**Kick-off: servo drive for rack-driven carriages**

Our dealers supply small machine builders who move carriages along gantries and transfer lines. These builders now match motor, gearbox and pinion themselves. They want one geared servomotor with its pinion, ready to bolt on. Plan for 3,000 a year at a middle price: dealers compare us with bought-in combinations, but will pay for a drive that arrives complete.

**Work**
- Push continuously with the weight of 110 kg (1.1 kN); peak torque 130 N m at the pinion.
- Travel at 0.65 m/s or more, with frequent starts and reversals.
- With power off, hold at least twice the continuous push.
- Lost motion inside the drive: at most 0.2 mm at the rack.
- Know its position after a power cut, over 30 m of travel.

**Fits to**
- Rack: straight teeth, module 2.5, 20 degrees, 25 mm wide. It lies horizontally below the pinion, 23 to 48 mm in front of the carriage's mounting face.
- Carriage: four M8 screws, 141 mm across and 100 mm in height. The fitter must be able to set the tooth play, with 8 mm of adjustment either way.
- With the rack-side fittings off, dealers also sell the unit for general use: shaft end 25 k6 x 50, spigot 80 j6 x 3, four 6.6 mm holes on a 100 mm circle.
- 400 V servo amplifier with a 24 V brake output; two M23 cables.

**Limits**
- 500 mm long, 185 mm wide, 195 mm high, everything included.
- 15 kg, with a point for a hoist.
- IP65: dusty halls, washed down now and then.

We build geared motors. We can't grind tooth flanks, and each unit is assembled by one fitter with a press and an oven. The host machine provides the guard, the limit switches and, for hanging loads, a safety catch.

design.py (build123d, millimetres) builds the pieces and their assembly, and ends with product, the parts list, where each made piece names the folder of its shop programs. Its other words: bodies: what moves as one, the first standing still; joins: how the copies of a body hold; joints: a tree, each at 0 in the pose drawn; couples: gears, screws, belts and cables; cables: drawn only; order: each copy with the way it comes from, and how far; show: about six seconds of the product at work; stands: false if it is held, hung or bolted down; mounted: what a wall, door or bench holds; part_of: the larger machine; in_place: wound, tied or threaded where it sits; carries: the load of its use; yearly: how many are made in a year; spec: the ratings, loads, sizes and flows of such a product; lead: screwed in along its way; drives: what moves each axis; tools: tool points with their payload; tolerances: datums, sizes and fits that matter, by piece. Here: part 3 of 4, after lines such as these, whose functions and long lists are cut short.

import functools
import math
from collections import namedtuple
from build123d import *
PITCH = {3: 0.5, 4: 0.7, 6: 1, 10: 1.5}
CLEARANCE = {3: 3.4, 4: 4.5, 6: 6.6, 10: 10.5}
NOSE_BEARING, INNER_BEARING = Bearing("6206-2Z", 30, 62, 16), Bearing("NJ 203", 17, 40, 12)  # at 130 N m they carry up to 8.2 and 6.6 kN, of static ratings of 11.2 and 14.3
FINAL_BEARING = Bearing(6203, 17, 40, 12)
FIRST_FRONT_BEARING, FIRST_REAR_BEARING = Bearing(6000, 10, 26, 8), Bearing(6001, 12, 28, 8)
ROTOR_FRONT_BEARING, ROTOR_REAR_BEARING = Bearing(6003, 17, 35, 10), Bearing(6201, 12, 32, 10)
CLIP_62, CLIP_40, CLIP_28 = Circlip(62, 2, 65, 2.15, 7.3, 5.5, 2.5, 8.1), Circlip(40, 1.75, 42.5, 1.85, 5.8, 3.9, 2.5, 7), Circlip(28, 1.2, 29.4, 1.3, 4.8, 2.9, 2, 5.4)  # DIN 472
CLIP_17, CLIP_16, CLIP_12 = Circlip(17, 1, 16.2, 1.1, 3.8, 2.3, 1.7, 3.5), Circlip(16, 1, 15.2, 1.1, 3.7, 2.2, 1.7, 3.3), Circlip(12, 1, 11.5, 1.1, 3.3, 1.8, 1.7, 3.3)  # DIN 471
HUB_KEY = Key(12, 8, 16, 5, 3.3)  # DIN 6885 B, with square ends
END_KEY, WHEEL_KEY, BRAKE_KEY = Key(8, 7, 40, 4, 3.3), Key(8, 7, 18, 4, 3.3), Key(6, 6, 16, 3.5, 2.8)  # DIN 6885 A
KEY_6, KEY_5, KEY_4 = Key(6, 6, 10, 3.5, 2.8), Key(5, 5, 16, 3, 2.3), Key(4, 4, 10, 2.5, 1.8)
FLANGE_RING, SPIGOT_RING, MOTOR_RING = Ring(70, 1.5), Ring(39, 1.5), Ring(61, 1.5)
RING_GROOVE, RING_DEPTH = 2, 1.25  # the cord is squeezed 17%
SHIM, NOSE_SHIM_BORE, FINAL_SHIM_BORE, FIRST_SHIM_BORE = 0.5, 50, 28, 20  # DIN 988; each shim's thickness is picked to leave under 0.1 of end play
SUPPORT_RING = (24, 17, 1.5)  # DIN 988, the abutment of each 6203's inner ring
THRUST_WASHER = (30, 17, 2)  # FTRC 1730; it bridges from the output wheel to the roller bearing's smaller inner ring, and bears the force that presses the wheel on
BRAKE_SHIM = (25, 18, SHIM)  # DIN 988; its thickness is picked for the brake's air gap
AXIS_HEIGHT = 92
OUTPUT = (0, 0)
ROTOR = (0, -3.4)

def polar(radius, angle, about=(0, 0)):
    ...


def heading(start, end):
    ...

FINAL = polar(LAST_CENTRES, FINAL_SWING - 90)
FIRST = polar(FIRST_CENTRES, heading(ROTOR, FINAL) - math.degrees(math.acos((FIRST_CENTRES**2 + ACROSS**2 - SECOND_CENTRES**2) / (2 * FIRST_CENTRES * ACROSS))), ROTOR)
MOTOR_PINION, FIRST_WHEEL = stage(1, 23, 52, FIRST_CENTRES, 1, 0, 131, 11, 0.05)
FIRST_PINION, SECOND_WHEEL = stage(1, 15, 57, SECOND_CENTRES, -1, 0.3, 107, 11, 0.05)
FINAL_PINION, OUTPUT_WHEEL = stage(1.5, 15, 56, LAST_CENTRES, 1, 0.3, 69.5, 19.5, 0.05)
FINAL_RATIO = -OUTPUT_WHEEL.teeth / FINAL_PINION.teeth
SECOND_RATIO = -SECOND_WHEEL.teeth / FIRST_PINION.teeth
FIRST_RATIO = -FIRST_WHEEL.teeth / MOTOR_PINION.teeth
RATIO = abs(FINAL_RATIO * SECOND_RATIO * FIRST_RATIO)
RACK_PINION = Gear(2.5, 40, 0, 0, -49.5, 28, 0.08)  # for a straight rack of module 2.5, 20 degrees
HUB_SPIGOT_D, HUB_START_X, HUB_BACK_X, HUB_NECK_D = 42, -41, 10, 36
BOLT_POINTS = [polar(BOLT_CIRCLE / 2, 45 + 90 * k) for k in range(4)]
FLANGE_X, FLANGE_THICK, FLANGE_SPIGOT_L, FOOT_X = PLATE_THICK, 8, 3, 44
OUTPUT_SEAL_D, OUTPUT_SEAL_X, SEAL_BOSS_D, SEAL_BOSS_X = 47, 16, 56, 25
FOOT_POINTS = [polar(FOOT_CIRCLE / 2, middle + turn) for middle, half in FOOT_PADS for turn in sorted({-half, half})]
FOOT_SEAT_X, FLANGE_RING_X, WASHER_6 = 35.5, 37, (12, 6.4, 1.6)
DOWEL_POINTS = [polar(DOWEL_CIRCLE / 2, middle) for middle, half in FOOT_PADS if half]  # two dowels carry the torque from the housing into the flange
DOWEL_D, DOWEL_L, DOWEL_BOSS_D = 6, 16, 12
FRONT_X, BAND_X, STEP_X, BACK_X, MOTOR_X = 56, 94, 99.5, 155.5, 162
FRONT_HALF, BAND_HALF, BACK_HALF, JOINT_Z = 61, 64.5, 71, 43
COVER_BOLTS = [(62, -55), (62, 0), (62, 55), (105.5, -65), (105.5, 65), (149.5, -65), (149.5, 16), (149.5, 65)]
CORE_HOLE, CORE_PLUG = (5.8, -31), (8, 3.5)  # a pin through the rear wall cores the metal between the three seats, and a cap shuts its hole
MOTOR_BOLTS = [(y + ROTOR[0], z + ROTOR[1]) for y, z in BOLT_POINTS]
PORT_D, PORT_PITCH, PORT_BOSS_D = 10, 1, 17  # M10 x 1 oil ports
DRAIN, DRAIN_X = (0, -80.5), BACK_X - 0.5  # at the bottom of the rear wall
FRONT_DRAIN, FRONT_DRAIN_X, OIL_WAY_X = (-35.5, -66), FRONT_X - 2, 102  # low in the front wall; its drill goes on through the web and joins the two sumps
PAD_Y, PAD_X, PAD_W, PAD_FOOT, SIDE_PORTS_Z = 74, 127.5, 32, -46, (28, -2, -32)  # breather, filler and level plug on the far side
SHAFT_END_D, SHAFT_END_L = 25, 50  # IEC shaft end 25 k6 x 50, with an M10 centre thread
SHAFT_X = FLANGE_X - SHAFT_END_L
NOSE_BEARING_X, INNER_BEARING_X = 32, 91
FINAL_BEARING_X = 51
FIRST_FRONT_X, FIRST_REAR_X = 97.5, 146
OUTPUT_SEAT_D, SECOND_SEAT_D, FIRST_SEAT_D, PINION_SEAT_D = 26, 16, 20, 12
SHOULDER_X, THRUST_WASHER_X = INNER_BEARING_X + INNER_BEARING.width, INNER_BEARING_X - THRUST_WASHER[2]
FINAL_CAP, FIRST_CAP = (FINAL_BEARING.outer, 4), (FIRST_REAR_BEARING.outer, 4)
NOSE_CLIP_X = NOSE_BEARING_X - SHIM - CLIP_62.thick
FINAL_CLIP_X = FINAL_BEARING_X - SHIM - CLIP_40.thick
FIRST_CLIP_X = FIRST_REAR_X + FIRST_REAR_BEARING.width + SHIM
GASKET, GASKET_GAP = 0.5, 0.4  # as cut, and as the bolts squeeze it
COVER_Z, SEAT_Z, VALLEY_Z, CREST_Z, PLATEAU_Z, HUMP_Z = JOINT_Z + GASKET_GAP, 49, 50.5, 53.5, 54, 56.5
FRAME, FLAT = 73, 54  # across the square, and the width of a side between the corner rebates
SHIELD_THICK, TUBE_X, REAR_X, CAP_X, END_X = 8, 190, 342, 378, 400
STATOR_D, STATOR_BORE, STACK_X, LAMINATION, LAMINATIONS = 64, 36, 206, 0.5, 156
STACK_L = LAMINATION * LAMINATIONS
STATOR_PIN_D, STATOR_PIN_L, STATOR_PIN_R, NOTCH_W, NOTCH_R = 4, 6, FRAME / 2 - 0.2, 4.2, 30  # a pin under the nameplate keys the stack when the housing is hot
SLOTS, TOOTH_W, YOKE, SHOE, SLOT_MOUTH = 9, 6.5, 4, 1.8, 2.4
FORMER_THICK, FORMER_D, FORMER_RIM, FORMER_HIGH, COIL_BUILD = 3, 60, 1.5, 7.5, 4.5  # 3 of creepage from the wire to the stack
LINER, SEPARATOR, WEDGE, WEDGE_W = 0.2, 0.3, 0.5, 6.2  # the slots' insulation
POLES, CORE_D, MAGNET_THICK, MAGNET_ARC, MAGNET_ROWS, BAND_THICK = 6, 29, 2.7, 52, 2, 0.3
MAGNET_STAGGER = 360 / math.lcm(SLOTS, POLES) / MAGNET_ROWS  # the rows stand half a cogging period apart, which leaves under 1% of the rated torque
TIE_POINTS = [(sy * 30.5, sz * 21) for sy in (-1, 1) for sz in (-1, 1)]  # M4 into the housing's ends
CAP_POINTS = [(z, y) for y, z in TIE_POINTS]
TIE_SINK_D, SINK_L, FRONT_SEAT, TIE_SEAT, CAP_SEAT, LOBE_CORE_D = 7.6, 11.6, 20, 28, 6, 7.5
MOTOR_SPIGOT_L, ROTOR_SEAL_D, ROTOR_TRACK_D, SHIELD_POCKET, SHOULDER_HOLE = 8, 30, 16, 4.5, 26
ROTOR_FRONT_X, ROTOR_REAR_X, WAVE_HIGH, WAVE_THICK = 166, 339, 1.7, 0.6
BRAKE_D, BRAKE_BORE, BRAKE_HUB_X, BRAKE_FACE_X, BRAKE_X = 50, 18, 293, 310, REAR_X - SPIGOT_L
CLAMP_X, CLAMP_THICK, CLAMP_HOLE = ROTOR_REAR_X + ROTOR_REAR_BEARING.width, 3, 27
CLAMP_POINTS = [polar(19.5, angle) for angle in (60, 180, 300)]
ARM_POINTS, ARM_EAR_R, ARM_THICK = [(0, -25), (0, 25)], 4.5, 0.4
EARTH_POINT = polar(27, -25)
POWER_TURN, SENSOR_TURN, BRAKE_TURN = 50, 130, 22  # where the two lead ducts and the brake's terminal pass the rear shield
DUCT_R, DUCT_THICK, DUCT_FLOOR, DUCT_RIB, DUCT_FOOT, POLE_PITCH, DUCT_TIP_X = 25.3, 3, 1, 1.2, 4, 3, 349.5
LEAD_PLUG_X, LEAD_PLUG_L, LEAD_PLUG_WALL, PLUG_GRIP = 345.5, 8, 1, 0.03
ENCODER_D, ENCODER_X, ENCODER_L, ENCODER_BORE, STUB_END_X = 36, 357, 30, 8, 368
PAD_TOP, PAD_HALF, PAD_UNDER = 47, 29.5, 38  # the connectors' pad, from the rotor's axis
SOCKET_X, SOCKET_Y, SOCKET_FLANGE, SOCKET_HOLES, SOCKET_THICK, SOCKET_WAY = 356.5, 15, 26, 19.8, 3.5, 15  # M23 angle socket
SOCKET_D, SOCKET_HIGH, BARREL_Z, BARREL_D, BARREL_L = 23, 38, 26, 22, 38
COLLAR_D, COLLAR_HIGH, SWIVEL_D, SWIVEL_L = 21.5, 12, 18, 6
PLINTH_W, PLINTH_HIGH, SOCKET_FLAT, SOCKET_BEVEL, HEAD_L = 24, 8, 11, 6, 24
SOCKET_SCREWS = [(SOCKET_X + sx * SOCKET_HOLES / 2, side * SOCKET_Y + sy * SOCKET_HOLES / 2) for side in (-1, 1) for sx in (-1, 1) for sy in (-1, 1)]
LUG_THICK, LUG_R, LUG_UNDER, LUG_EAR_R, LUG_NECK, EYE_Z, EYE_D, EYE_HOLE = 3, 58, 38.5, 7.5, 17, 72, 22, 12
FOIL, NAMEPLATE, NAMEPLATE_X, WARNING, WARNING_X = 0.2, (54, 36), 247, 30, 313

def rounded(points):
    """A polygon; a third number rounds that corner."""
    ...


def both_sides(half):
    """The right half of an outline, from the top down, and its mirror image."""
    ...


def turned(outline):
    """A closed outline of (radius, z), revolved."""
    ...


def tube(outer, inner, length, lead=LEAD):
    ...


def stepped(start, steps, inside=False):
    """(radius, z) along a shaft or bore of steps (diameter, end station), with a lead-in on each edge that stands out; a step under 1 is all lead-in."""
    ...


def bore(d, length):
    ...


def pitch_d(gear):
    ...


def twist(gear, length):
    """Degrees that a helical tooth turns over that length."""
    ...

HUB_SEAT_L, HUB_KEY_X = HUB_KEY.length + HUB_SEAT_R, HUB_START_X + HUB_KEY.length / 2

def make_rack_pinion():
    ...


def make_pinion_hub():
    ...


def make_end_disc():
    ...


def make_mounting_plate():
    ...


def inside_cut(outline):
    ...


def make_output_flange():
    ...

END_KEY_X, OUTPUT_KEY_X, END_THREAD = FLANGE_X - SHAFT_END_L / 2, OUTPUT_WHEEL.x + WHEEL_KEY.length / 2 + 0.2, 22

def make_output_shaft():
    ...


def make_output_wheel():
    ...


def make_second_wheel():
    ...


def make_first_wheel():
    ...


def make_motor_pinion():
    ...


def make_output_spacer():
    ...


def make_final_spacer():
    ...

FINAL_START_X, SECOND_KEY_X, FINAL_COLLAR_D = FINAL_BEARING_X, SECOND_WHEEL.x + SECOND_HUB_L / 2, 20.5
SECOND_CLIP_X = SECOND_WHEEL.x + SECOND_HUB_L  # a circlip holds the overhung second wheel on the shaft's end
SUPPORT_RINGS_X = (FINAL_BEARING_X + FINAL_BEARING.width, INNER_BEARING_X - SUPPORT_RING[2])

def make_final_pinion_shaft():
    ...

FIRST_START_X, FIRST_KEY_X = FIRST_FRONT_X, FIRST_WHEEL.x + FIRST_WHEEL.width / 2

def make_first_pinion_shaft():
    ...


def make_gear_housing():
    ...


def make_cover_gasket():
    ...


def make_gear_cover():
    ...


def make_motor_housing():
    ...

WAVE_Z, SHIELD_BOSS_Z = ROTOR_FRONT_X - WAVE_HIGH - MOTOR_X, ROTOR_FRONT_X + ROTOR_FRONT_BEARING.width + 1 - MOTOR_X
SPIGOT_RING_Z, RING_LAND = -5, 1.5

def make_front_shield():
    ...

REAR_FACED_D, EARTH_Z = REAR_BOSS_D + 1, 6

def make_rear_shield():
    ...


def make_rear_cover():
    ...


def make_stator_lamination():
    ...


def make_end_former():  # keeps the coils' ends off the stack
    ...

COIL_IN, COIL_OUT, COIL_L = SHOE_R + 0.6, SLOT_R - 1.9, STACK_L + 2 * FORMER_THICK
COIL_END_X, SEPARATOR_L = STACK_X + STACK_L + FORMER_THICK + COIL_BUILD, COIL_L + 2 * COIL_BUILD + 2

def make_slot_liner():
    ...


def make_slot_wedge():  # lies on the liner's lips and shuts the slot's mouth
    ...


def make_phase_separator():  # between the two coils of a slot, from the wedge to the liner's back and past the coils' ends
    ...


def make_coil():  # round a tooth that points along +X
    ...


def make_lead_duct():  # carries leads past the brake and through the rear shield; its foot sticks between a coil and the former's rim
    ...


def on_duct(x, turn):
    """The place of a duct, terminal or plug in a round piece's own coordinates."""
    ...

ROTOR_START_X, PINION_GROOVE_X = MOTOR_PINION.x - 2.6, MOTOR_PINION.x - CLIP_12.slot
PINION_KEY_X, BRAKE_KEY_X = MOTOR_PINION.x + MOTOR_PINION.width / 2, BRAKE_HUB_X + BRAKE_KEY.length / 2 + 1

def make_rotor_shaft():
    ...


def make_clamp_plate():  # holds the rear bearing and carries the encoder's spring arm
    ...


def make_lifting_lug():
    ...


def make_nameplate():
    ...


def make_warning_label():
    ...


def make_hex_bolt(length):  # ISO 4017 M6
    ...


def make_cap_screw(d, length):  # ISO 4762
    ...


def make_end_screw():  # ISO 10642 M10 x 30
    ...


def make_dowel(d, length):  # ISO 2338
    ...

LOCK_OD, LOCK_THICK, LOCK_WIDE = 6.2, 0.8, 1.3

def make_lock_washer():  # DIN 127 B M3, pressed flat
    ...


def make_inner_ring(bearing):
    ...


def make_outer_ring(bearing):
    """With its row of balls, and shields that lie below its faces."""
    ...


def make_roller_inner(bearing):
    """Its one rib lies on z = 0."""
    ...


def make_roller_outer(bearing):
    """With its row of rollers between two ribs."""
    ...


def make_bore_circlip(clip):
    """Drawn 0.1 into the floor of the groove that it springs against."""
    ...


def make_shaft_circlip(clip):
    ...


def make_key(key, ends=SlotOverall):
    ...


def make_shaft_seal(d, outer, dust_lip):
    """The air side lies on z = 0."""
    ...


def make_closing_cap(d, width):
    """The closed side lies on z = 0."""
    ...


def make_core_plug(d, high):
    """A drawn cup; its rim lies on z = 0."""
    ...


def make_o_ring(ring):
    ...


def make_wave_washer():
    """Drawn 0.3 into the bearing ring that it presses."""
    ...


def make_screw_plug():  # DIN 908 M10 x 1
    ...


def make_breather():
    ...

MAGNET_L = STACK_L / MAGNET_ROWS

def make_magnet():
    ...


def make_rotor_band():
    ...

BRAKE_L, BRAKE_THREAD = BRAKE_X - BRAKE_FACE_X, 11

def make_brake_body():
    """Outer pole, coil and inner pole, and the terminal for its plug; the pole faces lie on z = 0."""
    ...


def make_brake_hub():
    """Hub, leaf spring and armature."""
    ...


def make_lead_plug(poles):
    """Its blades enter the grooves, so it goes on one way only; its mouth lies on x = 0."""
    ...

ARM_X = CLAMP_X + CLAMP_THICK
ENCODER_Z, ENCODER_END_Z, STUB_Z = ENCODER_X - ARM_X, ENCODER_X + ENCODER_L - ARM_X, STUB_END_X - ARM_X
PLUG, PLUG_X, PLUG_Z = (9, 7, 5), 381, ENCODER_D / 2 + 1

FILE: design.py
def make_encoder_body():
    """With its spring arm, whose feet lie on z = 0, and its socket."""
    reach, r = ARM_POINTS[1][1] + ARM_EAR_R - 1, ENCODER_D / 2
    knee = r + 3
    arm = [(reach, 0), (reach, ARM_THICK), (knee + ARM_THICK, ARM_THICK), (knee + ARM_THICK, ENCODER_Z + ARM_THICK), (r - 2, ENCODER_Z + ARM_THICK), (r - 2, ENCODER_Z), (knee, ENCODER_Z), (knee, 0)]
    with BuildPart() as body:
        with Locations((0, 0, ENCODER_Z)):
            add(tube(ENCODER_D, 13, ENCODER_L))
        for side in (-1, 1):
            extrude(Plane.YZ * rounded([(side * y, z) for y, z in arm]), amount=4, both=True)
        with Locations(*ARM_POINTS):
            Hole(CLEARANCE[3] / 2, 1)
        with Locations((0, PLUG_Z - 3, PLUG_X - ARM_X)):
            Box(PLUG[0] + 2, 6, PLUG[2] + 2, align=(Align.CENTER, Align.MIN, Align.CENTER))
        with Locations(Plane((0, PLUG_Z, PLUG_X - ARM_X), (1, 0, 0), (0, 1, 0))):
            add(make_encoder_plug(0), mode=Mode.SUBTRACT)
    return body.part


def make_encoder_shaft():
    r, hole = ENCODER_BORE / 2, CLEARANCE[3] / 2
    return turned([(r, 2), (6.3, 2), (6.3, ENCODER_END_Z - 1), (3.2, ENCODER_END_Z - 1), (3.2, STUB_Z + 9), (hole, STUB_Z + 9), (hole, STUB_Z), (r, STUB_Z)])


def make_encoder_plug(grip=PLUG_GRIP):
    """Keyed by a cut corner."""
    w, d = (PLUG[0] + grip) / 2, PLUG[2] / 2
    with BuildPart() as plug:
        extrude(rounded([(-w, -d), (w, -d), (w, d - 1.5), (w - 1.5, d), (-w, d)]), amount=PLUG[1])
    return plug.part


def make_connector_flange():
    with BuildPart() as flange:
        with BuildSketch():
            RectangleRounded(SOCKET_FLANGE, SOCKET_FLANGE, 2.5)
            with GridLocations(SOCKET_HOLES, SOCKET_HOLES, 2, 2):
                Circle(3.2 / 2, mode=Mode.SUBTRACT)
        extrude(amount=SOCKET_THICK)
        with BuildSketch():  # a plinth between the screws' heads
            Rectangle(PLINTH_W, PLINTH_W)
            with GridLocations(SOCKET_HOLES, SOCKET_HOLES, 2, 2):
                Circle(3.2, mode=Mode.SUBTRACT)
        extrude(amount=PLINTH_HIGH)
        add(bore(COLLAR_D, COLLAR_HIGH))
        add(inside_cut(stepped(0, [(SOCKET_WAY, COLLAR_HIGH - SWIVEL_L), (SWIVEL_D, COLLAR_HIGH)], True)), mode=Mode.SUBTRACT)
    return flange.part


def make_connector(pins, pin_d, pin_circle):
    """The elbow that swivels in the flange; z = 0 is the flange's underside, the mouth looks along +X."""
    r, barrel, foot = SOCKET_D / 2, BARREL_D / 2, COLLAR_HIGH - SWIVEL_L + 0.5
    mouth = Plane((0, 0, BARREL_Z), z_dir=(1, 0, 0))
    with BuildPart() as socket:
        add(turned([(0, foot), (SWIVEL_D / 2, foot), (SWIVEL_D / 2, COLLAR_HIGH), (r, COLLAR_HIGH), (r, SOCKET_HIGH - SOCKET_BEVEL, 4), (r - 4, SOCKET_HIGH), (0, SOCKET_HIGH)]))
        head = [(SOCKET_FLAT / 2, SOCKET_HIGH), (r - 0.2, SOCKET_HIGH - SOCKET_BEVEL - 1, 4), (r - 0.2, BARREL_Z - 3)]
        extrude(Plane.YZ * rounded(both_sides(head)), amount=HEAD_L - 2)
        add(mouth * turned([(0, 0), (barrel - 0.3, 0), (barrel - 0.3, 19), (barrel + 1.2, 19.5), (barrel + 1.2, HEAD_L), (barrel - 0.5, HEAD_L + 0.5), (barrel - 0.5, 26), (barrel + 0.5, 26.5), (barrel + 0.5, BARREL_L - 5),
                            (barrel - 0.5, BARREL_L - 4.5), (barrel - 0.5, BARREL_L), (0, BARREL_L)]))
        add([bore(SOCKET_WAY, BARREL_Z + 8), mouth * bore(SOCKET_WAY - 1, 12), mouth.offset(BARREL_L - 14) * bore(BARREL_D - 3, 14)], mode=Mode.SUBTRACT)
        with Locations(mouth.offset(BARREL_L - 14)):
            with PolarLocations(pin_circle / 2, pins):
                add(bore(pin_d, 9))
    return socket.part


SENSOR_L, SENSOR_W, SENSOR_HIGH = 7, 3.4, 3


def make_sensor():
    """In its sleeves, along +X."""
    with BuildPart() as sensor:
        Box(SENSOR_L, SENSOR_W, SENSOR_HIGH, align=(Align.CENTER, Align.CENTER, Align.MIN))
        fillet(sensor.edges().filter_by(Axis.X), 0.8)
    return sensor.part


def make_ring_terminal():
    with BuildPart() as terminal:
        with BuildSketch():
            Circle(3)
            Rectangle(3, 6, align=(Align.CENTER, Align.MIN))
            Circle(1.6, mode=Mode.SUBTRACT)
        extrude(amount=0.8)
        with Locations((0, 7, 1.5)):
            Cylinder(1.45, 5, rotation=(90, 0, 0))
    return terminal.part


# ================================================================ places
def on(axis, x, turn=0):
    """A round piece on an axis, its z = 0 at station x."""
    return Location(Plane((x, axis[0], AXIS_HEIGHT + axis[1]), (0, 1, 0), (1, 0, 0))) * Rot(0, 0, turn)


def back_on(axis, x, turn=0):
    """The same, facing forward."""
    return on(axis, x, turn) * Rot(180, 0, 0)


def on_motor(point):
    return point[0] + ROTOR[0], point[1] + ROTOR[1]


def key_on(axis, x, turn, key, shaft_d):
    return on(axis, x, turn) * Location(Plane((shaft_d / 2 - key.shaft_depth, 0, 0), (0, 0, 1), (1, 0, 0)))


def meshing(gear, turn, axis, other, other_axis):
    """The turn at which the other gear's gaps take this gear's teeth."""
    x, line = max(gear.x, other.x), heading(axis, other_axis)
    tooth = turn + twist(gear, x - gear.x) - line
    return (line + 180 + (180 - tooth * gear.teeth) / other.teeth - twist(other, x - other.x)) % (360 / other.teeth)


OUTPUT_TURN = 90
FINAL_TURN = meshing(OUTPUT_WHEEL, OUTPUT_TURN, OUTPUT, FINAL_PINION, FINAL)
FIRST_TURN = meshing(SECOND_WHEEL, FINAL_TURN, FINAL, FIRST_PINION, FIRST)
ROTOR_TURN = meshing(FIRST_WHEEL, FIRST_TURN, FIRST, MOTOR_PINION, ROTOR)
GEARBOX = Pos(0, 0, AXIS_HEIGHT)
ROTOR_Z = AXIS_HEIGHT + ROTOR[1]
TOOTH_TURNS = [90 + 360 * k / SLOTS for k in range(SLOTS)]
SLOT_TURNS = [turn + 180 / SLOTS for turn in TOOTH_TURNS]
STATOR_TURN = SLOT_TURNS[0]
MAGNET_PLACES = [(STACK_X + row * MAGNET_L, 360 * k / POLES + row * MAGNET_STAGGER) for row in range(MAGNET_ROWS) for k in range(POLES)]
COIL_R = (COIL_IN + COIL_OUT) / 2
SIDE_PORTS = [Location(Plane((PAD_X, PAD_Y, AXIS_HEIGHT + z), z_dir=(0, 1, 0))) for z in SIDE_PORTS_Z]
PLUG_PORTS = [on(DRAIN, DRAIN_X), back_on(FRONT_DRAIN, FRONT_DRAIN_X), *SIDE_PORTS[1:]]


# ================================================================ leads inside the motor
FORWARD, BACKWARD, UP = (-1, 0, 0), (1, 0, 0), (0, 0, 1)
DOWN = (0, 0, -1)
PIN_X, PIN_Z, BEND = SOCKET_X + 12, PAD_TOP + BARREL_Z, 5
WIRE_R, OVER_R, LINK_R = DUCT_R + DUCT_FLOOR + 0.9, DUCT_R + DUCT_THICK + 1.5, COIL_R - 2.5  # leads in a duct and over its ribs, and the links between coils
PLUG_BACK_X, TERMINAL = LEAD_PLUG_X + LEAD_PLUG_L, 8  # a coil starts so many degrees before its tooth, and finishes as many after it


def lead(d, finish, points):
    """Through (x, y, z from the rotor's axis, direction) points."""
    return {"d": d, "finish": finish, "through": [["frame", [x, y, ROTOR_Z + z], list(way)] for x, y, z, way in points]}


def from_socket(x, y, z=PIN_Z):
    """From a contact, down through the connector's elbow and the pad."""
    return [(PIN_X, y, z, FORWARD), (x + BEND, y, z, FORWARD), (x, y, z - BEND, DOWN), (x, y, FRAME / 2, DOWN)]


def pole(turn, place):
    """(y, z) of a groove, so many pitches from the middle of its duct."""
    return polar(place * POLE_PITCH, turn + 90, polar(WIRE_R, turn))


def round_about(turn, way):
    return 0, *polar(way, turn + 90)


def to_plug(turn, place):
    y, z = pole(turn, place)
    return [*from_socket(PLUG_BACK_X + BEND, y), (PLUG_BACK_X + BEND, y, z + BEND, DOWN), (PLUG_BACK_X, y, z, FORWARD)]


def to_brake_plug(place, x, y):
    end = pole(BRAKE_TURN, place)
    return [*from_socket(x, y), (x, *polar(LINK_R + 1 + 2 * place, POWER_TURN), round_about(POWER_TURN, -1)), (PLUG_BACK_X + 1, *end, FORWARD), (PLUG_BACK_X, *end, FORWARD)]


def from_duct(turn, place, way, x, end):
    """From a contact along its groove, out over the ribs at station x, and that way round to the end."""
    groove, beside = pole(turn, place), turn + 20 * way
    return [(LEAD_PLUG_X, *groove, FORWARD), (x + 14, *groove, FORWARD), (x + 6, *polar(OVER_R - WIRE_R, turn, groove), FORWARD), (x, *polar(OVER_R, beside), round_about(beside, way)), *end]


def coil_end(tooth, side):
    """Side -1 is the coil's start, +1 its finish."""
    return COIL_END_X, *polar(COIL_R, TOOTH_TURNS[tooth] + side * TERMINAL)


def link(tooth, teeth, side, high):
    """From one coil's finish to the start or finish of the coil so many teeth on."""
    start, end = TOOTH_TURNS[tooth] + TERMINAL + 12, TOOTH_TURNS[tooth] + teeth * 360 / SLOTS + side * TERMINAL - 12
    turns = [start + (end - start) * k / teeth for k in range(teeth + 1)]
    return [(*coil_end(tooth, 1), BACKWARD), *[(COIL_END_X + high, *polar(LINK_R, turn), round_about(turn, 1)) for turn in turns], (*coil_end((tooth + teeth) % SLOTS, side), FORWARD)]


PHASES = [("black", 0, 1, 1, 4.5), ("brown", 7, -1, -1, 8), ("grey", 8, 0, -1, 4.5)]  # U, V, W: colour, first tooth, groove, way round from the duct, height over the coils
STAR, SENSOR_TOOTH, SENSOR_R, EARTH_TURN = (4, 5, 6), 2, COIL_R - 0.5, -15  # the last teeth of V, W and U
SENSOR_END = polar(SENSOR_R + SENSOR_L / 2, TOOTH_TURNS[SENSOR_TOOTH])
LEADS = [
    *[lead(1.6, f"{colour} plastic", to_plug(POWER_TURN, place)) for colour, _, place, _, _ in PHASES],
    *[lead(1.6, f"{colour} plastic", from_duct(POWER_TURN, place, way, COIL_END_X + high, [(COIL_END_X + 4, *polar(COIL_R, TOOTH_TURNS[tooth] - TERMINAL - (5 if place == 0 else 0)), FORWARD), (*coil_end(tooth, -1), FORWARD)]))
      for colour, tooth, place, way, high in PHASES],
    *[lead(1.3, "#e8dcb5 plastic", link((tooth + k) % SLOTS, 3, -1, 4.5 + 1.4 * n)) for n, (_, tooth, *_) in enumerate(PHASES) for k in (0, 3)],
    *[lead(1.3, "#e8dcb5 plastic", link(tooth, 1, 1, 3)) for tooth in STAR[:-1]],
    lead(1.6, "green plastic", [*from_socket(SOCKET_X + 4, SOCKET_Y, PIN_Z - 3), (SOCKET_X + 4, *polar(WIRE_R, BRAKE_TURN + 10), round_about(BRAKE_TURN + 10, -1)), (SOCKET_X, *polar(WIRE_R, 7), (-0.7, 0, -0.7)),
                                (REAR_X + EARTH_Z + 1.5, *polar(9.5, 90 + EARTH_TURN, EARTH_POINT), (-0.3, -0.2, -1))]),
    *[lead(1.2, f"{colour} plastic", to_brake_plug(place, SOCKET_X + 3.5, y)) for colour, place, y in (("red", 0.5, SOCKET_Y - 2.5), ("blue", -0.5, SOCKET_Y - 4.5))],
    *[lead(1.6, "white plastic", to_plug(SENSOR_TURN, place)) for place in (-1, 1)],
    *[lead(1.6, "white plastic", from_duct(SENSOR_TURN, place, 1, COIL_END_X + 5 + 1.5 * place, [(COIL_END_X + SENSOR_HIGH / 2, *polar(0.9 * place, TOOTH_TURNS[SENSOR_TOOTH] + 90, SENSOR_END), (0, *polar(-1, TOOTH_TURNS[SENSOR_TOOTH])))]))
      for place in (-1, 1)],
    lead(2.5, "grey plastic", [*from_socket(SOCKET_X + 2, 4 - SOCKET_Y), (SOCKET_X + 2, 4 - SOCKET_Y, 31, DOWN), (SOCKET_X + 9, 7 - SOCKET_Y, 23, (1, 0.5, -0.1)), (PLUG_X - PLUG[2] / 2, -2, PLUG_Z + 5, (1, 0.4, 0))]),
]


# ================================================================ lists for the product
def copies(name, count):
    return [f"{name}-{k + 1}" for k in range(count)]


def made(name, material, finish):
    return {name: {"folder": name.lower().replace(" ", "_"), "material": material, "finish": finish}}


def bought(name, sold_as, **more):
    return {name: {"bought": sold_as, **more}}


def bearing(name, size, kind="deep-groove ball", **more):
    sold_as = f"BEARING {size.number}" if not more else f"{kind} bearing {size.number}, {size.bore} x {size.outer} x {size.width}"
    return {f"{name} {ring}": {"bought": sold_as, **({"material": "bearing steel 100Cr6", "finish": "steel", "grams": more[ring]} if more else {})} for ring in ("inner", "outer")}


def rings(name, number=1):
    return [f"{name} inner-{number}", f"{name} outer-{number}"]


def circlip(name, clip, grams):
    kind = "bore circlip DIN 472" if clip.groove > clip.d else "shaft circlip DIN 471"
    return bought(name, f"{kind} {clip.d} x {clip.thick}, groove {clip.groove} x {clip.slot}", material="spring steel", finish="blackened steel", grams=grams, flexible=True)


def parallel_key(name, key, grams, form="A"):
    return bought(name, f"parallel key DIN6885 {form} {key.width} x {key.height} x {key.length}, steel C45", material="steel C45", finish="steel", grams=grams)


def shim(name, outer, inner, thick, grams):
    return bought(name, f"shim ring {inner} x {outer} x {thick}, DIN 988", material="spring steel", finish="steel", grams=grams)


def o_ring(name, ring):
    return bought(name, f"ORING {ring.bore}x{ring.cord}")


def aramid(name, thick, grams):
    return bought(name, f"aramid insulating paper {thick}, class F", material="aramid paper", finish="#e8dcb5 plastic", grams=grams)

def lead_plug(name, poles):
    return bought(name, f"keyed plug, {poles} poles, {POLE_PITCH} pitch, 600 V 8 A", material="plastic", finish="white plastic", grams=0.2 * poles)


def rubber(name, sold_as, grams, kind="NBR"):
    return bought(name, sold_as, material=f"rubber {kind}", finish="black rubber", grams=grams)


def put(names, way, travel):
    return {"put": [names] if isinstance(names, str) else names, "from": list(way), "travel": travel}


def hinge(name, body, axis):
    return {"name": name, "type": "hinge", "on": "frame", "moves": body, "at": [SHOULDER_X, axis[0], AXIS_HEIGHT + axis[1]], "axis": [1, 0, 0]}


def outward(turn):
    return 0, *polar(1, turn)


BLACK, STEEL, CASTING, GEAR_STEEL = "#131315 paint", "steel", "aluminium A380", "case-hardening steel 16MnCr5"
PORT = [{"male": True, "d": PORT_D, "pitch": PORT_PITCH, "from": [0, 0, -1.5], "to": [0, 0, -8]}]
BRAKE = f"permanent-magnet holding brake 24 V 12 W, 4 N m at 100 C, {BRAKE_D} across, with terminal"
ENCODER = "multi-turn absolute encoder, 128 sine periods, 7 to 12 V, 36 across, with spring arm"
STACK, LINERS, COILS, MAGNETS = copies("Stator lamination", LAMINATIONS), copies("Slot liner", SLOTS), copies("Stator coil", SLOTS), copies("Rotor magnet", POLES * MAGNET_ROWS)
WEDGES, SEPARATORS = copies("Slot wedge", SLOTS), copies("Phase separator", SLOTS)

if __name__ == "__main__":
    hex_bolt, cap_screw_6, cap_screw_3, dowel, support_ring, washer = make_hex_bolt(16), make_cap_screw(6, 20), make_cap_screw(3, 8), make_dowel(DOWEL_D, DOWEL_L), tube(*SUPPORT_RING, 0), tube(*WASHER_6, 0)
    front_tie, rear_tie, cover_screw, clamp_screw, arm_screw = make_cap_screw(4, 20), make_cap_screw(4, 40), make_cap_screw(4, 16), make_cap_screw(3, 25), make_cap_screw(3, 5)
    final_inner, final_outer, clip_12, motor_ring = make_inner_ring(FINAL_BEARING), make_outer_ring(FINAL_BEARING), make_shaft_circlip(CLIP_12), make_o_ring(MOTOR_RING)
    lamination, former, coil, magnet, plug, plug_ring = make_stator_lamination(), make_end_former(), make_coil(), make_magnet(), make_screw_plug(), tube(14, 10.1, 1, 0)
    connector_flange, liner, wedge, separator, duct, duct_plug = make_connector_flange(), make_slot_liner(), make_slot_wedge(), make_phase_separator(), make_lead_duct(), make_lead_plug(3)
    lug, lug_bolt = make_lifting_lug(), make_hex_bolt(20)
    assembly = Compound(children=[
        GEARBOX * make_gear_housing(),  # Gear housing-1
        GEARBOX * Pos(0, 0, JOINT_Z - (GASKET - GASKET_GAP) / 2) * make_cover_gasket(),  # Cover gasket-1
        GEARBOX * make_gear_cover(),  # Gear cover-1
        *[GEARBOX * Pos(*point, SEAT_Z) * hex_bolt for point in COVER_BOLTS],  # Cover bolt
        *[port * plug_ring for port in (*PLUG_PORTS, SIDE_PORTS[0])],  # Plug ring
        *[port * Pos(0, 0, 1) * plug for port in PLUG_PORTS],  # Oil plug
        SIDE_PORTS[0] * Pos(0, 0, 1) * make_breather(),  # Breather-1
        on(OUTPUT, FLANGE_X) * make_output_flange(),  # Output flange-1
        on(OUTPUT, FLANGE_RING_X + RING_GROOVE / 2) * make_o_ring(FLANGE_RING),  # Flange O-ring-1
        on(OUTPUT, OUTPUT_SEAL_X) * make_shaft_seal(NOSE_BEARING.bore, OUTPUT_SEAL_D, True),  # Output seal-1
        *[back_on(point, FOOT_SEAT_X) * washer for point in FOOT_POINTS],  # Flange washer
        *[back_on(point, FOOT_SEAT_X - WASHER_6[2]) * cap_screw_6 for point in FOOT_POINTS],  # Flange screw
        *[on(point, FOOT_X - DOWEL_L / 2) * dowel for point in DOWEL_POINTS],  # Flange dowel
        on(OUTPUT, 0) * make_mounting_plate(),  # Mounting plate-1
        *[on(point, FLANGE_X + FLANGE_THICK) * hex_bolt for point in BOLT_POINTS[2:]],  # Plate bolt
        *[on(point, FLANGE_X + FLANGE_THICK + LUG_THICK) * lug_bolt for point in BOLT_POINTS[:2]],  # Lug bolt
        on(OUTPUT, RACK_PINION.x, OUTPUT_TURN + 180) * make_rack_pinion(),  # Rack pinion-1
        on(OUTPUT, HUB_START_X, OUTPUT_TURN) * make_pinion_hub(),  # Pinion hub-1
        key_on(OUTPUT, HUB_KEY_X, OUTPUT_TURN + 180, HUB_KEY, HUB_SPIGOT_D) * make_key(HUB_KEY, Rectangle),  # Rack pinion key-1
        on(OUTPUT, RACK_PINION.x) * make_end_disc(),  # End disc-1
        back_on(OUTPUT, RACK_PINION.x) * make_end_screw(),  # End screw-1
        on(OUTPUT, SHAFT_X, OUTPUT_TURN) * make_output_shaft(),  # Output shaft-1
        key_on(OUTPUT, END_KEY_X, OUTPUT_TURN, END_KEY, SHAFT_END_D) * make_key(END_KEY),  # Shaft end key-1
        key_on(OUTPUT, OUTPUT_KEY_X, OUTPUT_TURN, WHEEL_KEY, OUTPUT_SEAT_D) * make_key(WHEEL_KEY),  # Output wheel key-1
        on(OUTPUT, NOSE_BEARING_X) * make_inner_ring(NOSE_BEARING),  # Nose bearing inner-1
        on(OUTPUT, NOSE_BEARING_X) * make_outer_ring(NOSE_BEARING),  # Nose bearing outer-1
        on(OUTPUT, NOSE_BEARING_X - SHIM) * tube(NOSE_BEARING.outer - 0.2, NOSE_SHIM_BORE, SHIM, 0),  # Nose shim-1
        on(OUTPUT, NOSE_CLIP_X) * make_bore_circlip(CLIP_62),  # Nose circlip-1
        on(OUTPUT, NOSE_BEARING_X + NOSE_BEARING.width) * make_output_spacer(),  # Output spacer-1
        on(OUTPUT, OUTPUT_WHEEL.x, OUTPUT_TURN) * make_output_wheel(),  # Output wheel-1
        on(OUTPUT, THRUST_WASHER_X) * tube(*THRUST_WASHER, 0),  # Thrust washer-1
        on(OUTPUT, INNER_BEARING_X) * make_roller_inner(INNER_BEARING),  # Middle bearing inner-1
        on(OUTPUT, INNER_BEARING_X) * make_roller_outer(INNER_BEARING),  # Middle bearing outer-1
        on(OUTPUT, SHOULDER_X, 180) * make_shaft_circlip(CLIP_17),  # Output circlip-1
        on(FINAL, FINAL_START_X, FINAL_TURN) * make_final_pinion_shaft(),  # Final pinion shaft-1
        *[on(FINAL, x) * support_ring for x in SUPPORT_RINGS_X],  # Support ring
        *[on(FINAL, x) * final_inner for x in (FINAL_BEARING_X, INNER_BEARING_X)],  # Final bearing inner
        *[on(FINAL, x) * final_outer for x in (FINAL_BEARING_X, INNER_BEARING_X)],  # Final bearing outer
        on(FINAL, FINAL_BEARING_X - SHIM) * tube(FINAL_BEARING.outer - 0.2, FINAL_SHIM_BORE, SHIM, 0),  # Final shim-1
        on(FINAL, FINAL_CLIP_X) * make_bore_circlip(CLIP_40),  # Final circlip-1
        on(FINAL, FOOT_X + 0.3) * make_closing_cap(*FINAL_CAP),  # Final cap-1
        on(FINAL, SHOULDER_X) * make_final_spacer(),  # Final spacer-1
        key_on(FINAL, SECOND_KEY_X, FINAL_TURN, KEY_5, SECOND_SEAT_D) * make_key(KEY_5),  # Second wheel key-1
        on(FINAL, SECOND_WHEEL.x, FINAL_TURN) * make_second_wheel(),  # Second wheel-1
        on(FINAL, SECOND_CLIP_X, 180) * make_shaft_circlip(CLIP_16),  # Second wheel circlip-1
        on(FIRST, FIRST_START_X, FIRST_TURN) * make_first_pinion_shaft(),  # First pinion shaft-1
        on(FIRST, FIRST_FRONT_X) * make_inner_ring(FIRST_FRONT_BEARING),  # First front bearing inner-1
        on(FIRST, FIRST_FRONT_X) * make_outer_ring(FIRST_FRONT_BEARING),  # First front bearing outer-1
        on(FIRST, FIRST_REAR_X) * make_inner_ring(FIRST_REAR_BEARING),  # First rear bearing inner-1
        on(FIRST, FIRST_REAR_X) * make_outer_ring(FIRST_REAR_BEARING),  # First rear bearing outer-1
        on(FIRST, FIRST_CLIP_X - SHIM) * tube(FIRST_REAR_BEARING.outer - 0.2, FIRST_SHIM_BORE, SHIM, 0),  # First shim-1
        on(FIRST, FIRST_CLIP_X) * make_bore_circlip(CLIP_28),  # First circlip-1
        back_on(FIRST, MOTOR_X - 0.3) * make_closing_cap(*FIRST_CAP),  # First cap-1
        back_on(CORE_HOLE, MOTOR_X - 1) * make_core_plug(*CORE_PLUG),  # Core plug-1
        key_on(FIRST, FIRST_KEY_X, FIRST_TURN, KEY_6, FIRST_SEAT_D) * make_key(KEY_6),  # First wheel key-1
        on(FIRST, FIRST_WHEEL.x, FIRST_TURN) * make_first_wheel(),  # First wheel-1
        on(ROTOR, MOTOR_X) * make_front_shield(),  # Front shield-1
        on(ROTOR, MOTOR_X + SPIGOT_RING_Z + RING_GROOVE / 2) * make_o_ring(SPIGOT_RING),  # Spigot O-ring-1
        back_on(ROTOR, MOTOR_X - 0.5) * make_shaft_seal(ROTOR_TRACK_D, ROTOR_SEAL_D, False),  # Rotor seal-1
        *[place * lug for place in (on(ROTOR, MOTOR_X + SHIELD_THICK), on(OUTPUT, FLANGE_X + FLANGE_THICK))],  # Lifting lug
        *[on(point, MOTOR_X + SHIELD_THICK + (LUG_THICK if point[1] > 0 else 0)) * cap_screw_6 for point in MOTOR_BOLTS],  # Motor screw
        *[back_on(on_motor(point), MOTOR_X + FRONT_SEAT) * front_tie for point in TIE_POINTS],  # Front tie screw
        on(ROTOR, TUBE_X) * make_motor_housing(),  # Motor housing-1
        *[on(ROTOR, x + way * (RING_LAND + RING_GROOVE / 2)) * motor_ring for x, way in ((TUBE_X, 1), (REAR_X, -1), (CAP_X, -1))],  # Motor O-ring
        *[on(ROTOR, STACK_X + k * LAMINATION, STATOR_TURN) * lamination for k in range(LAMINATIONS)],  # Stator lamination
        *[place * former for place in (back_on(ROTOR, STACK_X, STATOR_TURN), on(ROTOR, STACK_X + STACK_L, STATOR_TURN))],  # End former
        *[on(ROTOR, STACK_X - FORMER_THICK, turn) * liner for turn in SLOT_TURNS],  # Slot liner
        *[on(ROTOR, STACK_X + STACK_L / 2, turn) * coil for turn in TOOTH_TURNS],  # Stator coil
        *[on(ROTOR, STACK_X + STACK_L / 2, turn) * separator for turn in SLOT_TURNS],  # Phase separator
        *[on(ROTOR, STACK_X - FORMER_THICK, turn) * wedge for turn in SLOT_TURNS],  # Slot wedge
        on(ROTOR, COIL_END_X, TOOTH_TURNS[SENSOR_TOOTH]) * Pos(SENSOR_R, 0, 0) * make_sensor(),  # Temperature sensor-1
        *[on(ROTOR, 0) * on_duct(COIL_END_X, turn) * duct for turn in (POWER_TURN, SENSOR_TURN)],  # Lead duct
        *[on(ROTOR, 0) * on_duct(LEAD_PLUG_X, turn) * duct_plug for turn in (POWER_TURN, SENSOR_TURN)],  # Stator plug
        Pos(NAMEPLATE_X, 0, ROTOR_Z + STATOR_PIN_R - STATOR_PIN_L) * make_dowel(STATOR_PIN_D, STATOR_PIN_L),  # Stator pin-1
        on(ROTOR, ROTOR_START_X, ROTOR_TURN) * make_rotor_shaft(),  # Rotor shaft-1
        *[on(ROTOR, x, turn) * magnet for x, turn in MAGNET_PLACES],  # Rotor magnet
        on(ROTOR, STACK_X) * make_rotor_band(),  # Rotor band-1
        key_on(ROTOR, PINION_KEY_X, ROTOR_TURN, KEY_4, PINION_SEAT_D) * make_key(KEY_4),  # Motor pinion key-1
        on(ROTOR, MOTOR_PINION.x, ROTOR_TURN) * make_motor_pinion(),  # Motor pinion-1
        *[on(ROTOR, x) * clip_12 for x in (MOTOR_PINION.x - CLIP_12.thick, CLAMP_X)],  # Rotor circlip
        on(ROTOR, MOTOR_X + WAVE_Z) * make_wave_washer(),  # Wave washer-1
        on(ROTOR, ROTOR_FRONT_X) * make_inner_ring(ROTOR_FRONT_BEARING),  # Rotor front bearing inner-1
        on(ROTOR, ROTOR_FRONT_X) * make_outer_ring(ROTOR_FRONT_BEARING),  # Rotor front bearing outer-1
        on(ROTOR, ROTOR_REAR_X) * make_inner_ring(ROTOR_REAR_BEARING),  # Rotor rear bearing inner-1
        on(ROTOR, ROTOR_REAR_X) * make_outer_ring(ROTOR_REAR_BEARING),  # Rotor rear bearing outer-1
        on(ROTOR, BRAKE_HUB_X - SHIM) * tube(*BRAKE_SHIM, 0),  # Brake shim-1
        key_on(ROTOR, BRAKE_KEY_X, ROTOR_TURN, BRAKE_KEY, BRAKE_BORE) * make_key(BRAKE_KEY),  # Brake key-1
        on(ROTOR, BRAKE_HUB_X, ROTOR_TURN) * make_brake_hub(),  # Brake hub-1
        on(ROTOR, BRAKE_FACE_X) * make_brake_body(),  # Brake body-1
        on(ROTOR, 0) * on_duct(LEAD_PLUG_X, BRAKE_TURN) * make_lead_plug(2),  # Brake plug-1
        on(ROTOR, REAR_X) * make_rear_shield(),  # Rear shield-1
        *[on(on_motor(point), REAR_X + TIE_SEAT) * rear_tie for point in TIE_POINTS],  # Rear tie screw
        on(ROTOR, CLAMP_X) * make_clamp_plate(),  # Clamp plate-1
        *[on(on_motor(point), ARM_X) * clamp_screw for point in CLAMP_POINTS],  # Clamp screw
        on(on_motor(EARTH_POINT), REAR_X + EARTH_Z, EARTH_TURN) * make_ring_terminal(),  # Earth terminal-1
        on(on_motor(EARTH_POINT), REAR_X + EARTH_Z + 0.8) * make_lock_washer(),  # Earth washer-1
        on(on_motor(EARTH_POINT), REAR_X + EARTH_Z + 0.8 + LOCK_THICK) * cap_screw_3,  # Earth screw-1
        on(ROTOR, ARM_X) * make_encoder_body(),  # Encoder body-1
        on(ROTOR, ARM_X) * make_encoder_shaft(),  # Encoder shaft-1
        on(ROTOR, STUB_END_X + 9) * make_cap_screw(3, 16),  # Encoder screw-1
        *[on(on_motor(point), ARM_X + ARM_THICK) * arm_screw for point in ARM_POINTS],  # Arm screw
        Location(Plane((PLUG_X, 0, ROTOR_Z + PLUG_Z), (0, 1, 0), (0, 0, 1))) * make_encoder_plug(),  # Encoder plug-1
        *[Pos(SOCKET_X, side * SOCKET_Y, ROTOR_Z + PAD_TOP) * connector_flange for side in (1, -1)],  # Connector flange
        Pos(SOCKET_X, SOCKET_Y, ROTOR_Z + PAD_TOP) * make_connector(8, 2, 12),  # Power connector-1
        Pos(SOCKET_X, -SOCKET_Y, ROTOR_Z + PAD_TOP) * make_connector(12, 1, 13),  # Signal connector-1
        *[Pos(*point, ROTOR_Z + PAD_TOP + SOCKET_THICK) * cap_screw_3 for point in SOCKET_SCREWS],  # Connector screw
        on(ROTOR, CAP_X) * make_rear_cover(),  # Rear cover-1
        *[on(on_motor(point), CAP_X + CAP_SEAT) * cover_screw for point in CAP_POINTS],  # Rear cover screw
        Pos(NAMEPLATE_X, 0, ROTOR_Z + FRAME / 2) * make_nameplate(),  # Nameplate-1
        Pos(WARNING_X, -WARNING / 10, ROTOR_Z + FRAME / 2) * make_warning_label(),  # Warning label-1
    ])

product = {
    "name": "Rack-and-pinion servo drive",
    "yearly": 3000,
    "pieces": {
        **made("Gear housing", CASTING, BLACK), **made("Gear cover", CASTING, BLACK), **made("Cover gasket", "rubber NBR", "black rubber"), **made("Output flange", CASTING, BLACK),
        **made("Mounting plate", "mild steel S235", "#d23a2c paint"), **made("Rack pinion", "steel C45", STEEL), **made("Pinion hub", "steel C45", "#a08850 zinc steel"), **made("End disc", "steel C45", STEEL),
        **made("Output shaft", "alloy steel 42CrMo4", STEEL), **made("Output wheel", GEAR_STEEL, STEEL), **made("Output spacer", "steel C45", STEEL),
        **made("Final pinion shaft", GEAR_STEEL, STEEL), **made("Second wheel", GEAR_STEEL, STEEL), **made("Final spacer", "steel C45", STEEL),
        **made("First pinion shaft", GEAR_STEEL, STEEL), **made("First wheel", GEAR_STEEL, STEEL), **made("Motor pinion", GEAR_STEEL, STEEL),
        **made("Front shield", CASTING, BLACK), **made("Motor housing", "aluminium 6063-T6", BLACK), **made("Rear shield", CASTING, BLACK), **made("Rear cover", CASTING, BLACK),
        **made("Stator lamination", "electrical steel M400-50A", "dark grey steel"), **made("End former", "PA6-GF30", "white plastic"), **made("Rotor shaft", "steel C45", STEEL),
        **made("Lead duct", "PA6-GF30", "white plastic"), **made("Clamp plate", "mild steel S235", "zinc steel"), **made("Lifting lug", "mild steel S235", BLACK),
        **made("Nameplate", "PET", "white plastic"), **made("Warning label", "PET", "#f0c419 plastic"),
        **bearing("Nose bearing", NOSE_BEARING, inner=60, outer=140), **bearing("Middle bearing", INNER_BEARING, "cylindrical roller", inner=16, outer=52), **bearing("Final bearing", FINAL_BEARING),
        **bearing("First front bearing", FIRST_FRONT_BEARING), **bearing("First rear bearing", FIRST_REAR_BEARING),
        **bearing("Rotor front bearing", ROTOR_FRONT_BEARING), **bearing("Rotor rear bearing", ROTOR_REAR_BEARING),
        **circlip("Nose circlip", CLIP_62, 12), **circlip("Final circlip", CLIP_40, 5), **circlip("First circlip", CLIP_28, 1.8),
        **circlip("Output circlip", CLIP_17, 0.8), **circlip("Second wheel circlip", CLIP_16, 0.8), **circlip("Rotor circlip", CLIP_12, 0.5),
        **parallel_key("Shaft end key", END_KEY, 16.8), **parallel_key("Rack pinion key", HUB_KEY, 12, "B"), **parallel_key("Output wheel key", WHEEL_KEY, 7.1), **parallel_key("Second wheel key", KEY_5, 2.9),
        **parallel_key("First wheel key", KEY_6, 2.4), **parallel_key("Motor pinion key", KEY_4, 1.2), **parallel_key("Brake key", BRAKE_KEY, 4.1),
        **shim("Nose shim", NOSE_BEARING.outer, NOSE_SHIM_BORE, SHIM, 4), **shim("Final shim", FINAL_BEARING.outer, FINAL_SHIM_BORE, SHIM, 2.5),
        **shim("First shim", FIRST_REAR_BEARING.outer, FIRST_SHIM_BORE, SHIM, 1.1), **shim("Support ring", *SUPPORT_RING, 2.7), **shim("Brake shim", *BRAKE_SHIM, 0.9),
        **bought("Thrust washer", "hardened thrust washer FTRC 1730, 17 x 30 x 2", material="spring steel", finish="steel", grams=7.5),
        **bought("Wave washer", "wave spring washer for bearing 6003, 34.6 x 29 x 0.6, 2.6 high free, 140 N at 1.7", material="spring steel", finish="blackened steel", grams=1.3, flexible=True),
        **rubber("Output seal", "rotary shaft seal 30 x 47 x 7, type AS, nbr", 15.8), **rubber("Rotor seal", "rotary shaft seal 16 x 30 x 7, type A, fkm", 7.8, "FKM"),
        **rubber("Final cap", "closing cap 40 x 4, rubber-coated steel, nbr", 8), **rubber("First cap", "closing cap 28 x 4, rubber-coated steel, nbr", 4),
        **o_ring("Flange O-ring", FLANGE_RING), **o_ring("Spigot O-ring", SPIGOT_RING), **o_ring("Motor O-ring", MOTOR_RING),
        **bought("Oil plug", "screw plug DIN908 M10x1, steel, hexagon socket 5", material="steel", finish=BLACK, grams=7.3, threads=PORT),
        **bought("Breather", "breather valve M10x1, 14 across flats", material="brass", finish="brass", grams=15, threads=PORT),
        **bought("Core plug", "sealing cap DIN 443, 8 across, zinc-plated steel", material="zinc steel", finish="zinc steel", grams=0.5),
        **bought("Plug ring", "flat sealing ring DIN 7603 10 x 14 x 1, copper, for M10", material="copper", finish="copper", grams=0.7),
        **bought("Cover bolt", "ISO4017 M6x16", finish=BLACK), **bought("Plate bolt", "ISO4017 M6x16"), **bought("Lug bolt", "ISO4017 M6x20"), **bought("Flange screw", "ISO4762 M6x20"), **bought("Motor screw", "ISO4762 M6x20", finish=BLACK),
        # The end screw, the flange screws, the encoder's screws and the screws inside the motor go in with thread locker, which is no piece
        **bought("End screw", "ISO10642 M10x30", finish="zinc steel"), **bought("Front tie screw", "ISO4762 M4x20"), **bought("Rear tie screw", "ISO4762 M4x40"), **bought("Rear cover screw", "ISO4762 M4x16", finish=BLACK),
        **bought("Clamp screw", "ISO4762 M3x25"), **bought("Earth screw", "ISO4762 M3x8"), **bought("Arm screw", "ISO4762 M3x5"), **bought("Encoder screw", "ISO4762 M3x16"), **bought("Connector screw", "ISO4762 M3x8", finish=BLACK),
        **bought("Flange washer", "ISO7089 M6"), **bought("Flange dowel", "ISO2338 6x16"), **bought("Stator pin", "ISO2338 4x6"),
        **bought("Earth washer", "spring lock washer M3, DIN 127 B, 3.1 x 6.2 x 0.8", material="zinc steel", finish="zinc steel", grams=0.114),
        # Wire, paper and tape are bought on the reel; the maker winds and creases them in place
        # 62 turns fill 55% of their room and give 2.4 N m at 2.7 A and 246 V at 4,500 rpm.
        **bought("Stator coil", "enamelled copper winding wire 0.56, grade 2, class F, 62 turns", material="copper", finish="copper", grams=27),
        **aramid("Slot liner", LINER, 0.5), **aramid("Phase separator", SEPARATOR, 0.25), **aramid("Slot wedge", WEDGE, 0.25),
        **bought("Rotor magnet", f"neodymium segment magnet N38SH, 29 x 34.4 x 39, {MAGNET_ARC} degrees", material="neodymium", finish="nickel", grams=11.5),
        **bought("Rotor band", "glass-fibre banding tape 0.3, epoxy-soaked", material="glass fibre", finish="#cfc9a0 plastic", grams=5),
        **bought("Temperature sensor", "silicon temperature sensor KTY84-130 in double shrink sleeves, with sleeved PTFE leads, reinforced insulation 4 kV", material="plastic", finish="black plastic", grams=0.3),
        **bought("Brake body", BRAKE, material="steel", finish="zinc steel", grams=240,
                 threads=[{"male": False, "d": 3, "pitch": PITCH[3], "from": [*point, BRAKE_L], "to": [*point, BRAKE_L - BRAKE_THREAD]} for point in CLAMP_POINTS]),
        **bought("Brake hub", BRAKE, material="steel", finish="zinc steel", grams=100),
        **bought("Encoder body", ENCODER, material="aluminium", finish="aluminium", grams=60), **bought("Encoder shaft", ENCODER, material="stainless steel", finish=STEEL, grams=20),
        **bought("Encoder plug", "keyed plug, 9 poles, 1.25 pitch", material="plastic", finish="white plastic", grams=0.5),
        **lead_plug("Stator plug", 3), **lead_plug("Brake plug", 2),
        **bought("Earth terminal", "ring terminal M3 for 0.75 mm2, bare", material="copper", finish="tin", grams=0.5),
        **bought("Connector flange", "M23 connector flange 26 x 26, holes 19.8, with its seal", material="zinc", finish=BLACK, grams=20),
        **bought("Power connector", "M23 angle socket, rotatable, 8 poles, 630 V 28 A, IP67", material="zinc", finish=BLACK, grams=75),
        **bought("Signal connector", "M23 angle socket, rotatable, 12 poles, 160 V 7 A, IP67", material="zinc", finish=BLACK, grams=70),
    },
    "bodies": {
        "frame": ["Gear housing-1"],
        "output": ["Output shaft-1", "Rack pinion-1", "Pinion hub-1", "Rack pinion key-1", "End disc-1", "End screw-1", "Shaft end key-1", "Output wheel key-1",
                   "Nose bearing inner-1", "Output spacer-1", "Output wheel-1", "Thrust washer-1", "Middle bearing inner-1", "Output circlip-1"],
        "final shaft": ["Final pinion shaft-1", *copies("Support ring", 2), *copies("Final bearing inner", 2), "Final spacer-1", "Second wheel key-1", "Second wheel-1", "Second wheel circlip-1"],
        "first shaft": ["First pinion shaft-1", "First front bearing inner-1", "First rear bearing inner-1", "First wheel key-1", "First wheel-1"],
        "rotor": ["Rotor shaft-1", *MAGNETS, "Rotor band-1", "Motor pinion key-1", "Motor pinion-1", *copies("Rotor circlip", 2), "Rotor front bearing inner-1", "Rotor rear bearing inner-1",
                  "Brake shim-1", "Brake key-1", "Brake hub-1", "Encoder shaft-1", "Encoder screw-1"],
    },
    "joins": [
        *[[a, b, "press"] for a, b in (
            ("Stator pin-1", "Motor housing-1"), ("Flange dowel-1", "Gear housing-1"), ("Flange dowel-2", "Gear housing-1"), ("Rack pinion-1", "Pinion hub-1"),
            ("Output wheel-1", "Output shaft-1"), ("Second wheel-1", "Final pinion shaft-1"), ("First wheel-1", "First pinion shaft-1"),
            ("Motor pinion-1", "Rotor shaft-1"), ("Brake hub-1", "Rotor shaft-1"), ("Nose bearing inner-1", "Output shaft-1"), ("Middle bearing inner-1", "Output shaft-1"),
            ("Final bearing inner-1", "Final pinion shaft-1"), ("Final bearing inner-2", "Final pinion shaft-1"), ("First front bearing inner-1", "First pinion shaft-1"),
            ("First rear bearing inner-1", "First pinion shaft-1"), ("Rotor front bearing inner-1", "Rotor shaft-1"), ("Rotor rear bearing inner-1", "Rotor shaft-1"),
            ("Output seal-1", "Output flange-1"), ("Rotor seal-1", "Front shield-1"), ("Final cap-1", "Gear housing-1"), ("First cap-1", "Gear housing-1"), ("Core plug-1", "Gear housing-1"))],
        # The plugs are pushed on and pulled off by hand
        ["Encoder plug-1", "Encoder body-1", "press"], ["Stator plug-1", "Lead duct-1", "press"], ["Stator plug-2", "Lead duct-2", "press"], ["Brake plug-1", "Brake body-1", "press"],
        # Each elbow is sold on its flange, where a ring retains it and lets it swivel stiffly
        ["Power connector-1", "Connector flange-1", "press"], ["Signal connector-1", "Connector flange-2", "press"],
        *[[sheet, "Motor housing-1", "press"] for sheet in STACK],  # bonded to a stack first, then shrunk into the heated housing
        *[[f"{seat} circlip-1", "Gear housing-1", "clamp"] for seat in ("Nose", "Final", "First")],  # each springs out against its groove
        *[[magnet, "Rotor shaft-1", "glue"] for magnet in MAGNETS],
        ["Rotor band-1", MAGNETS[0], "glue"],  # its resin bonds it to all the magnets
        # Impregnating resin bonds formers, liners, coils, separators, wedges and ducts to each other and to the stack
        ["End former-1", STACK[0], "glue"], ["End former-2", STACK[-1], "glue"], *[[part, "End former-2", "glue"] for part in (*LINERS, *COILS)],
        *[[a, b, "glue"] for a, b in (*zip(SEPARATORS, COILS), *zip(WEDGES, LINERS), ("Lead duct-1", COILS[8]), ("Lead duct-2", COILS[1]))],
        ["Temperature sensor-1", COILS[SENSOR_TOOTH], "glue"], ["Nameplate-1", "Motor housing-1", "glue"], ["Warning label-1", "Motor housing-1", "glue"],
    ],
    "joints": [hinge("output", "output", OUTPUT), hinge("final shaft", "final shaft", FINAL), hinge("first shaft", "first shaft", FIRST), hinge("rotor", "rotor", ROTOR)],
    "couples": [
        {"follows": "final shaft", "drive": "output", "ratio": FINAL_RATIO, "between": ["Final pinion shaft-1", "Output wheel-1"]},
        {"follows": "first shaft", "drive": "final shaft", "ratio": SECOND_RATIO, "between": ["First pinion shaft-1", "Second wheel-1"]},
        {"follows": "rotor", "drive": "first shaft", "ratio": FIRST_RATIO, "between": ["Motor pinion-1", "First wheel-1"]},
    ],
    # Rated: the standstill torque of 2.4 N m x 32.1 x 0.9. Peak: the amplifier limits the motor's 10.3 N m to about 4.5 in driving and 3.6 in braking, for the gearbox's 130. Speed: 4,500 rpm at the rotor.
    # The brake holds 128 N m, 1.85 times the rated torque and 2.4 times the payload's.
    "drives": [{"joint": "output", "by": [COILS[0], "Rotor shaft-1"], "rated": 69, "peak": 130, "speed": round(4500 * 6 / RATIO), "brake": True}],
    "tools": [{"on": "Rack pinion-1", "at": [RACK_PINION.x + RACK_PINION.width / 2, -pitch_d(RACK_PINION) / 2, AXIS_HEIGHT], "payload_kg": 110}],
    # Supply, fuses, stop button and limit switches belong to the host; its amplifier's cables plug into the two sockets.
    # Power socket: U, V, W, 400 V three-phase from the amplifier, 2.7 A at standstill torque, 5.1 A at its limit, 0.75 mm2, by a plug and a duct to the start of three coils in series; the three last finishes are joined in a star.
    #   Earth, 0.75 mm2, to the ring terminal on the rear shield. Brake, 24 V 0.5 A from the amplifier's brake output, red plus and blue minus, by a plug on its terminal; it closes without current.
    # Signal socket: encoder, 7 to 12 V 60 mA from the amplifier, with sine, cosine and serial pairs in one screened cable; temperature sensor, 2 mA, two white leads, by a plug and a duct of their own.
    # A stop ramps the motor down, closes the brake and then takes the torque off through the amplifier's two safety channels.
    # The links between the coils and the sensor's leads wear glass-silk sleeves; the laces that tie them to the coils' ends are no pieces
    "cables": LEADS,
    "order": [
        {"group": "stator", "steps": [
            {"put": [STACK[0]]}, *[put(sheet, BACKWARD, 5) for sheet in STACK[1:]], put("End former-1", FORWARD, 10), put("End former-2", BACKWARD, 10),
            put(LINERS, BACKWARD, 95), *[{"put": [coil], "in_place": "wound"} for coil in COILS], put(SEPARATORS, BACKWARD, 100), put(WEDGES, BACKWARD, 95),
            put("Temperature sensor-1", BACKWARD, 10), put(copies("Lead duct", 2), BACKWARD, 10)]},
        {"group": "front shield", "steps": [
            {"put": ["Front shield-1"]}, put("Rotor seal-1", FORWARD, 15), put("Wave washer-1", BACKWARD, 40), put("Spigot O-ring-1", FORWARD, 10), put("Motor O-ring-1", BACKWARD, 10)]},
        {"group": "rear shield", "steps": [{"put": ["Rear shield-1"]}, put("Motor O-ring-2", FORWARD, 10)]},

        # The brake is centred on the shield's pilot and screwed up in the open, where a feeler gauge checks its air gap.
        {"group": "rotor", "steps": [
            {"put": ["Rotor shaft-1"]}, *[put(magnet, outward(turn + MAGNET_ARC / 2), 15) for magnet, (_, turn) in zip(MAGNETS, MAGNET_PLACES)], {"put": ["Rotor band-1"], "in_place": "wound"},
            put(rings("Rotor front bearing"), FORWARD, 55), put("Brake shim-1", BACKWARD, 80), put("Brake key-1", outward(ROTOR_TURN), 15), put(["Brake hub-1", "Brake body-1"], BACKWARD, 80),
            put("@rear shield", BACKWARD, 40), put(rings("Rotor rear bearing"), BACKWARD, 45), put("Rotor circlip-2", BACKWARD, 35), put("Clamp plate-1", BACKWARD, 35), put(copies("Clamp screw", 3), BACKWARD, 55)]},
        {"group": "rear cover", "steps": [{"put": ["Rear cover-1"]}, put("Motor O-ring-3", FORWARD, 10)]},
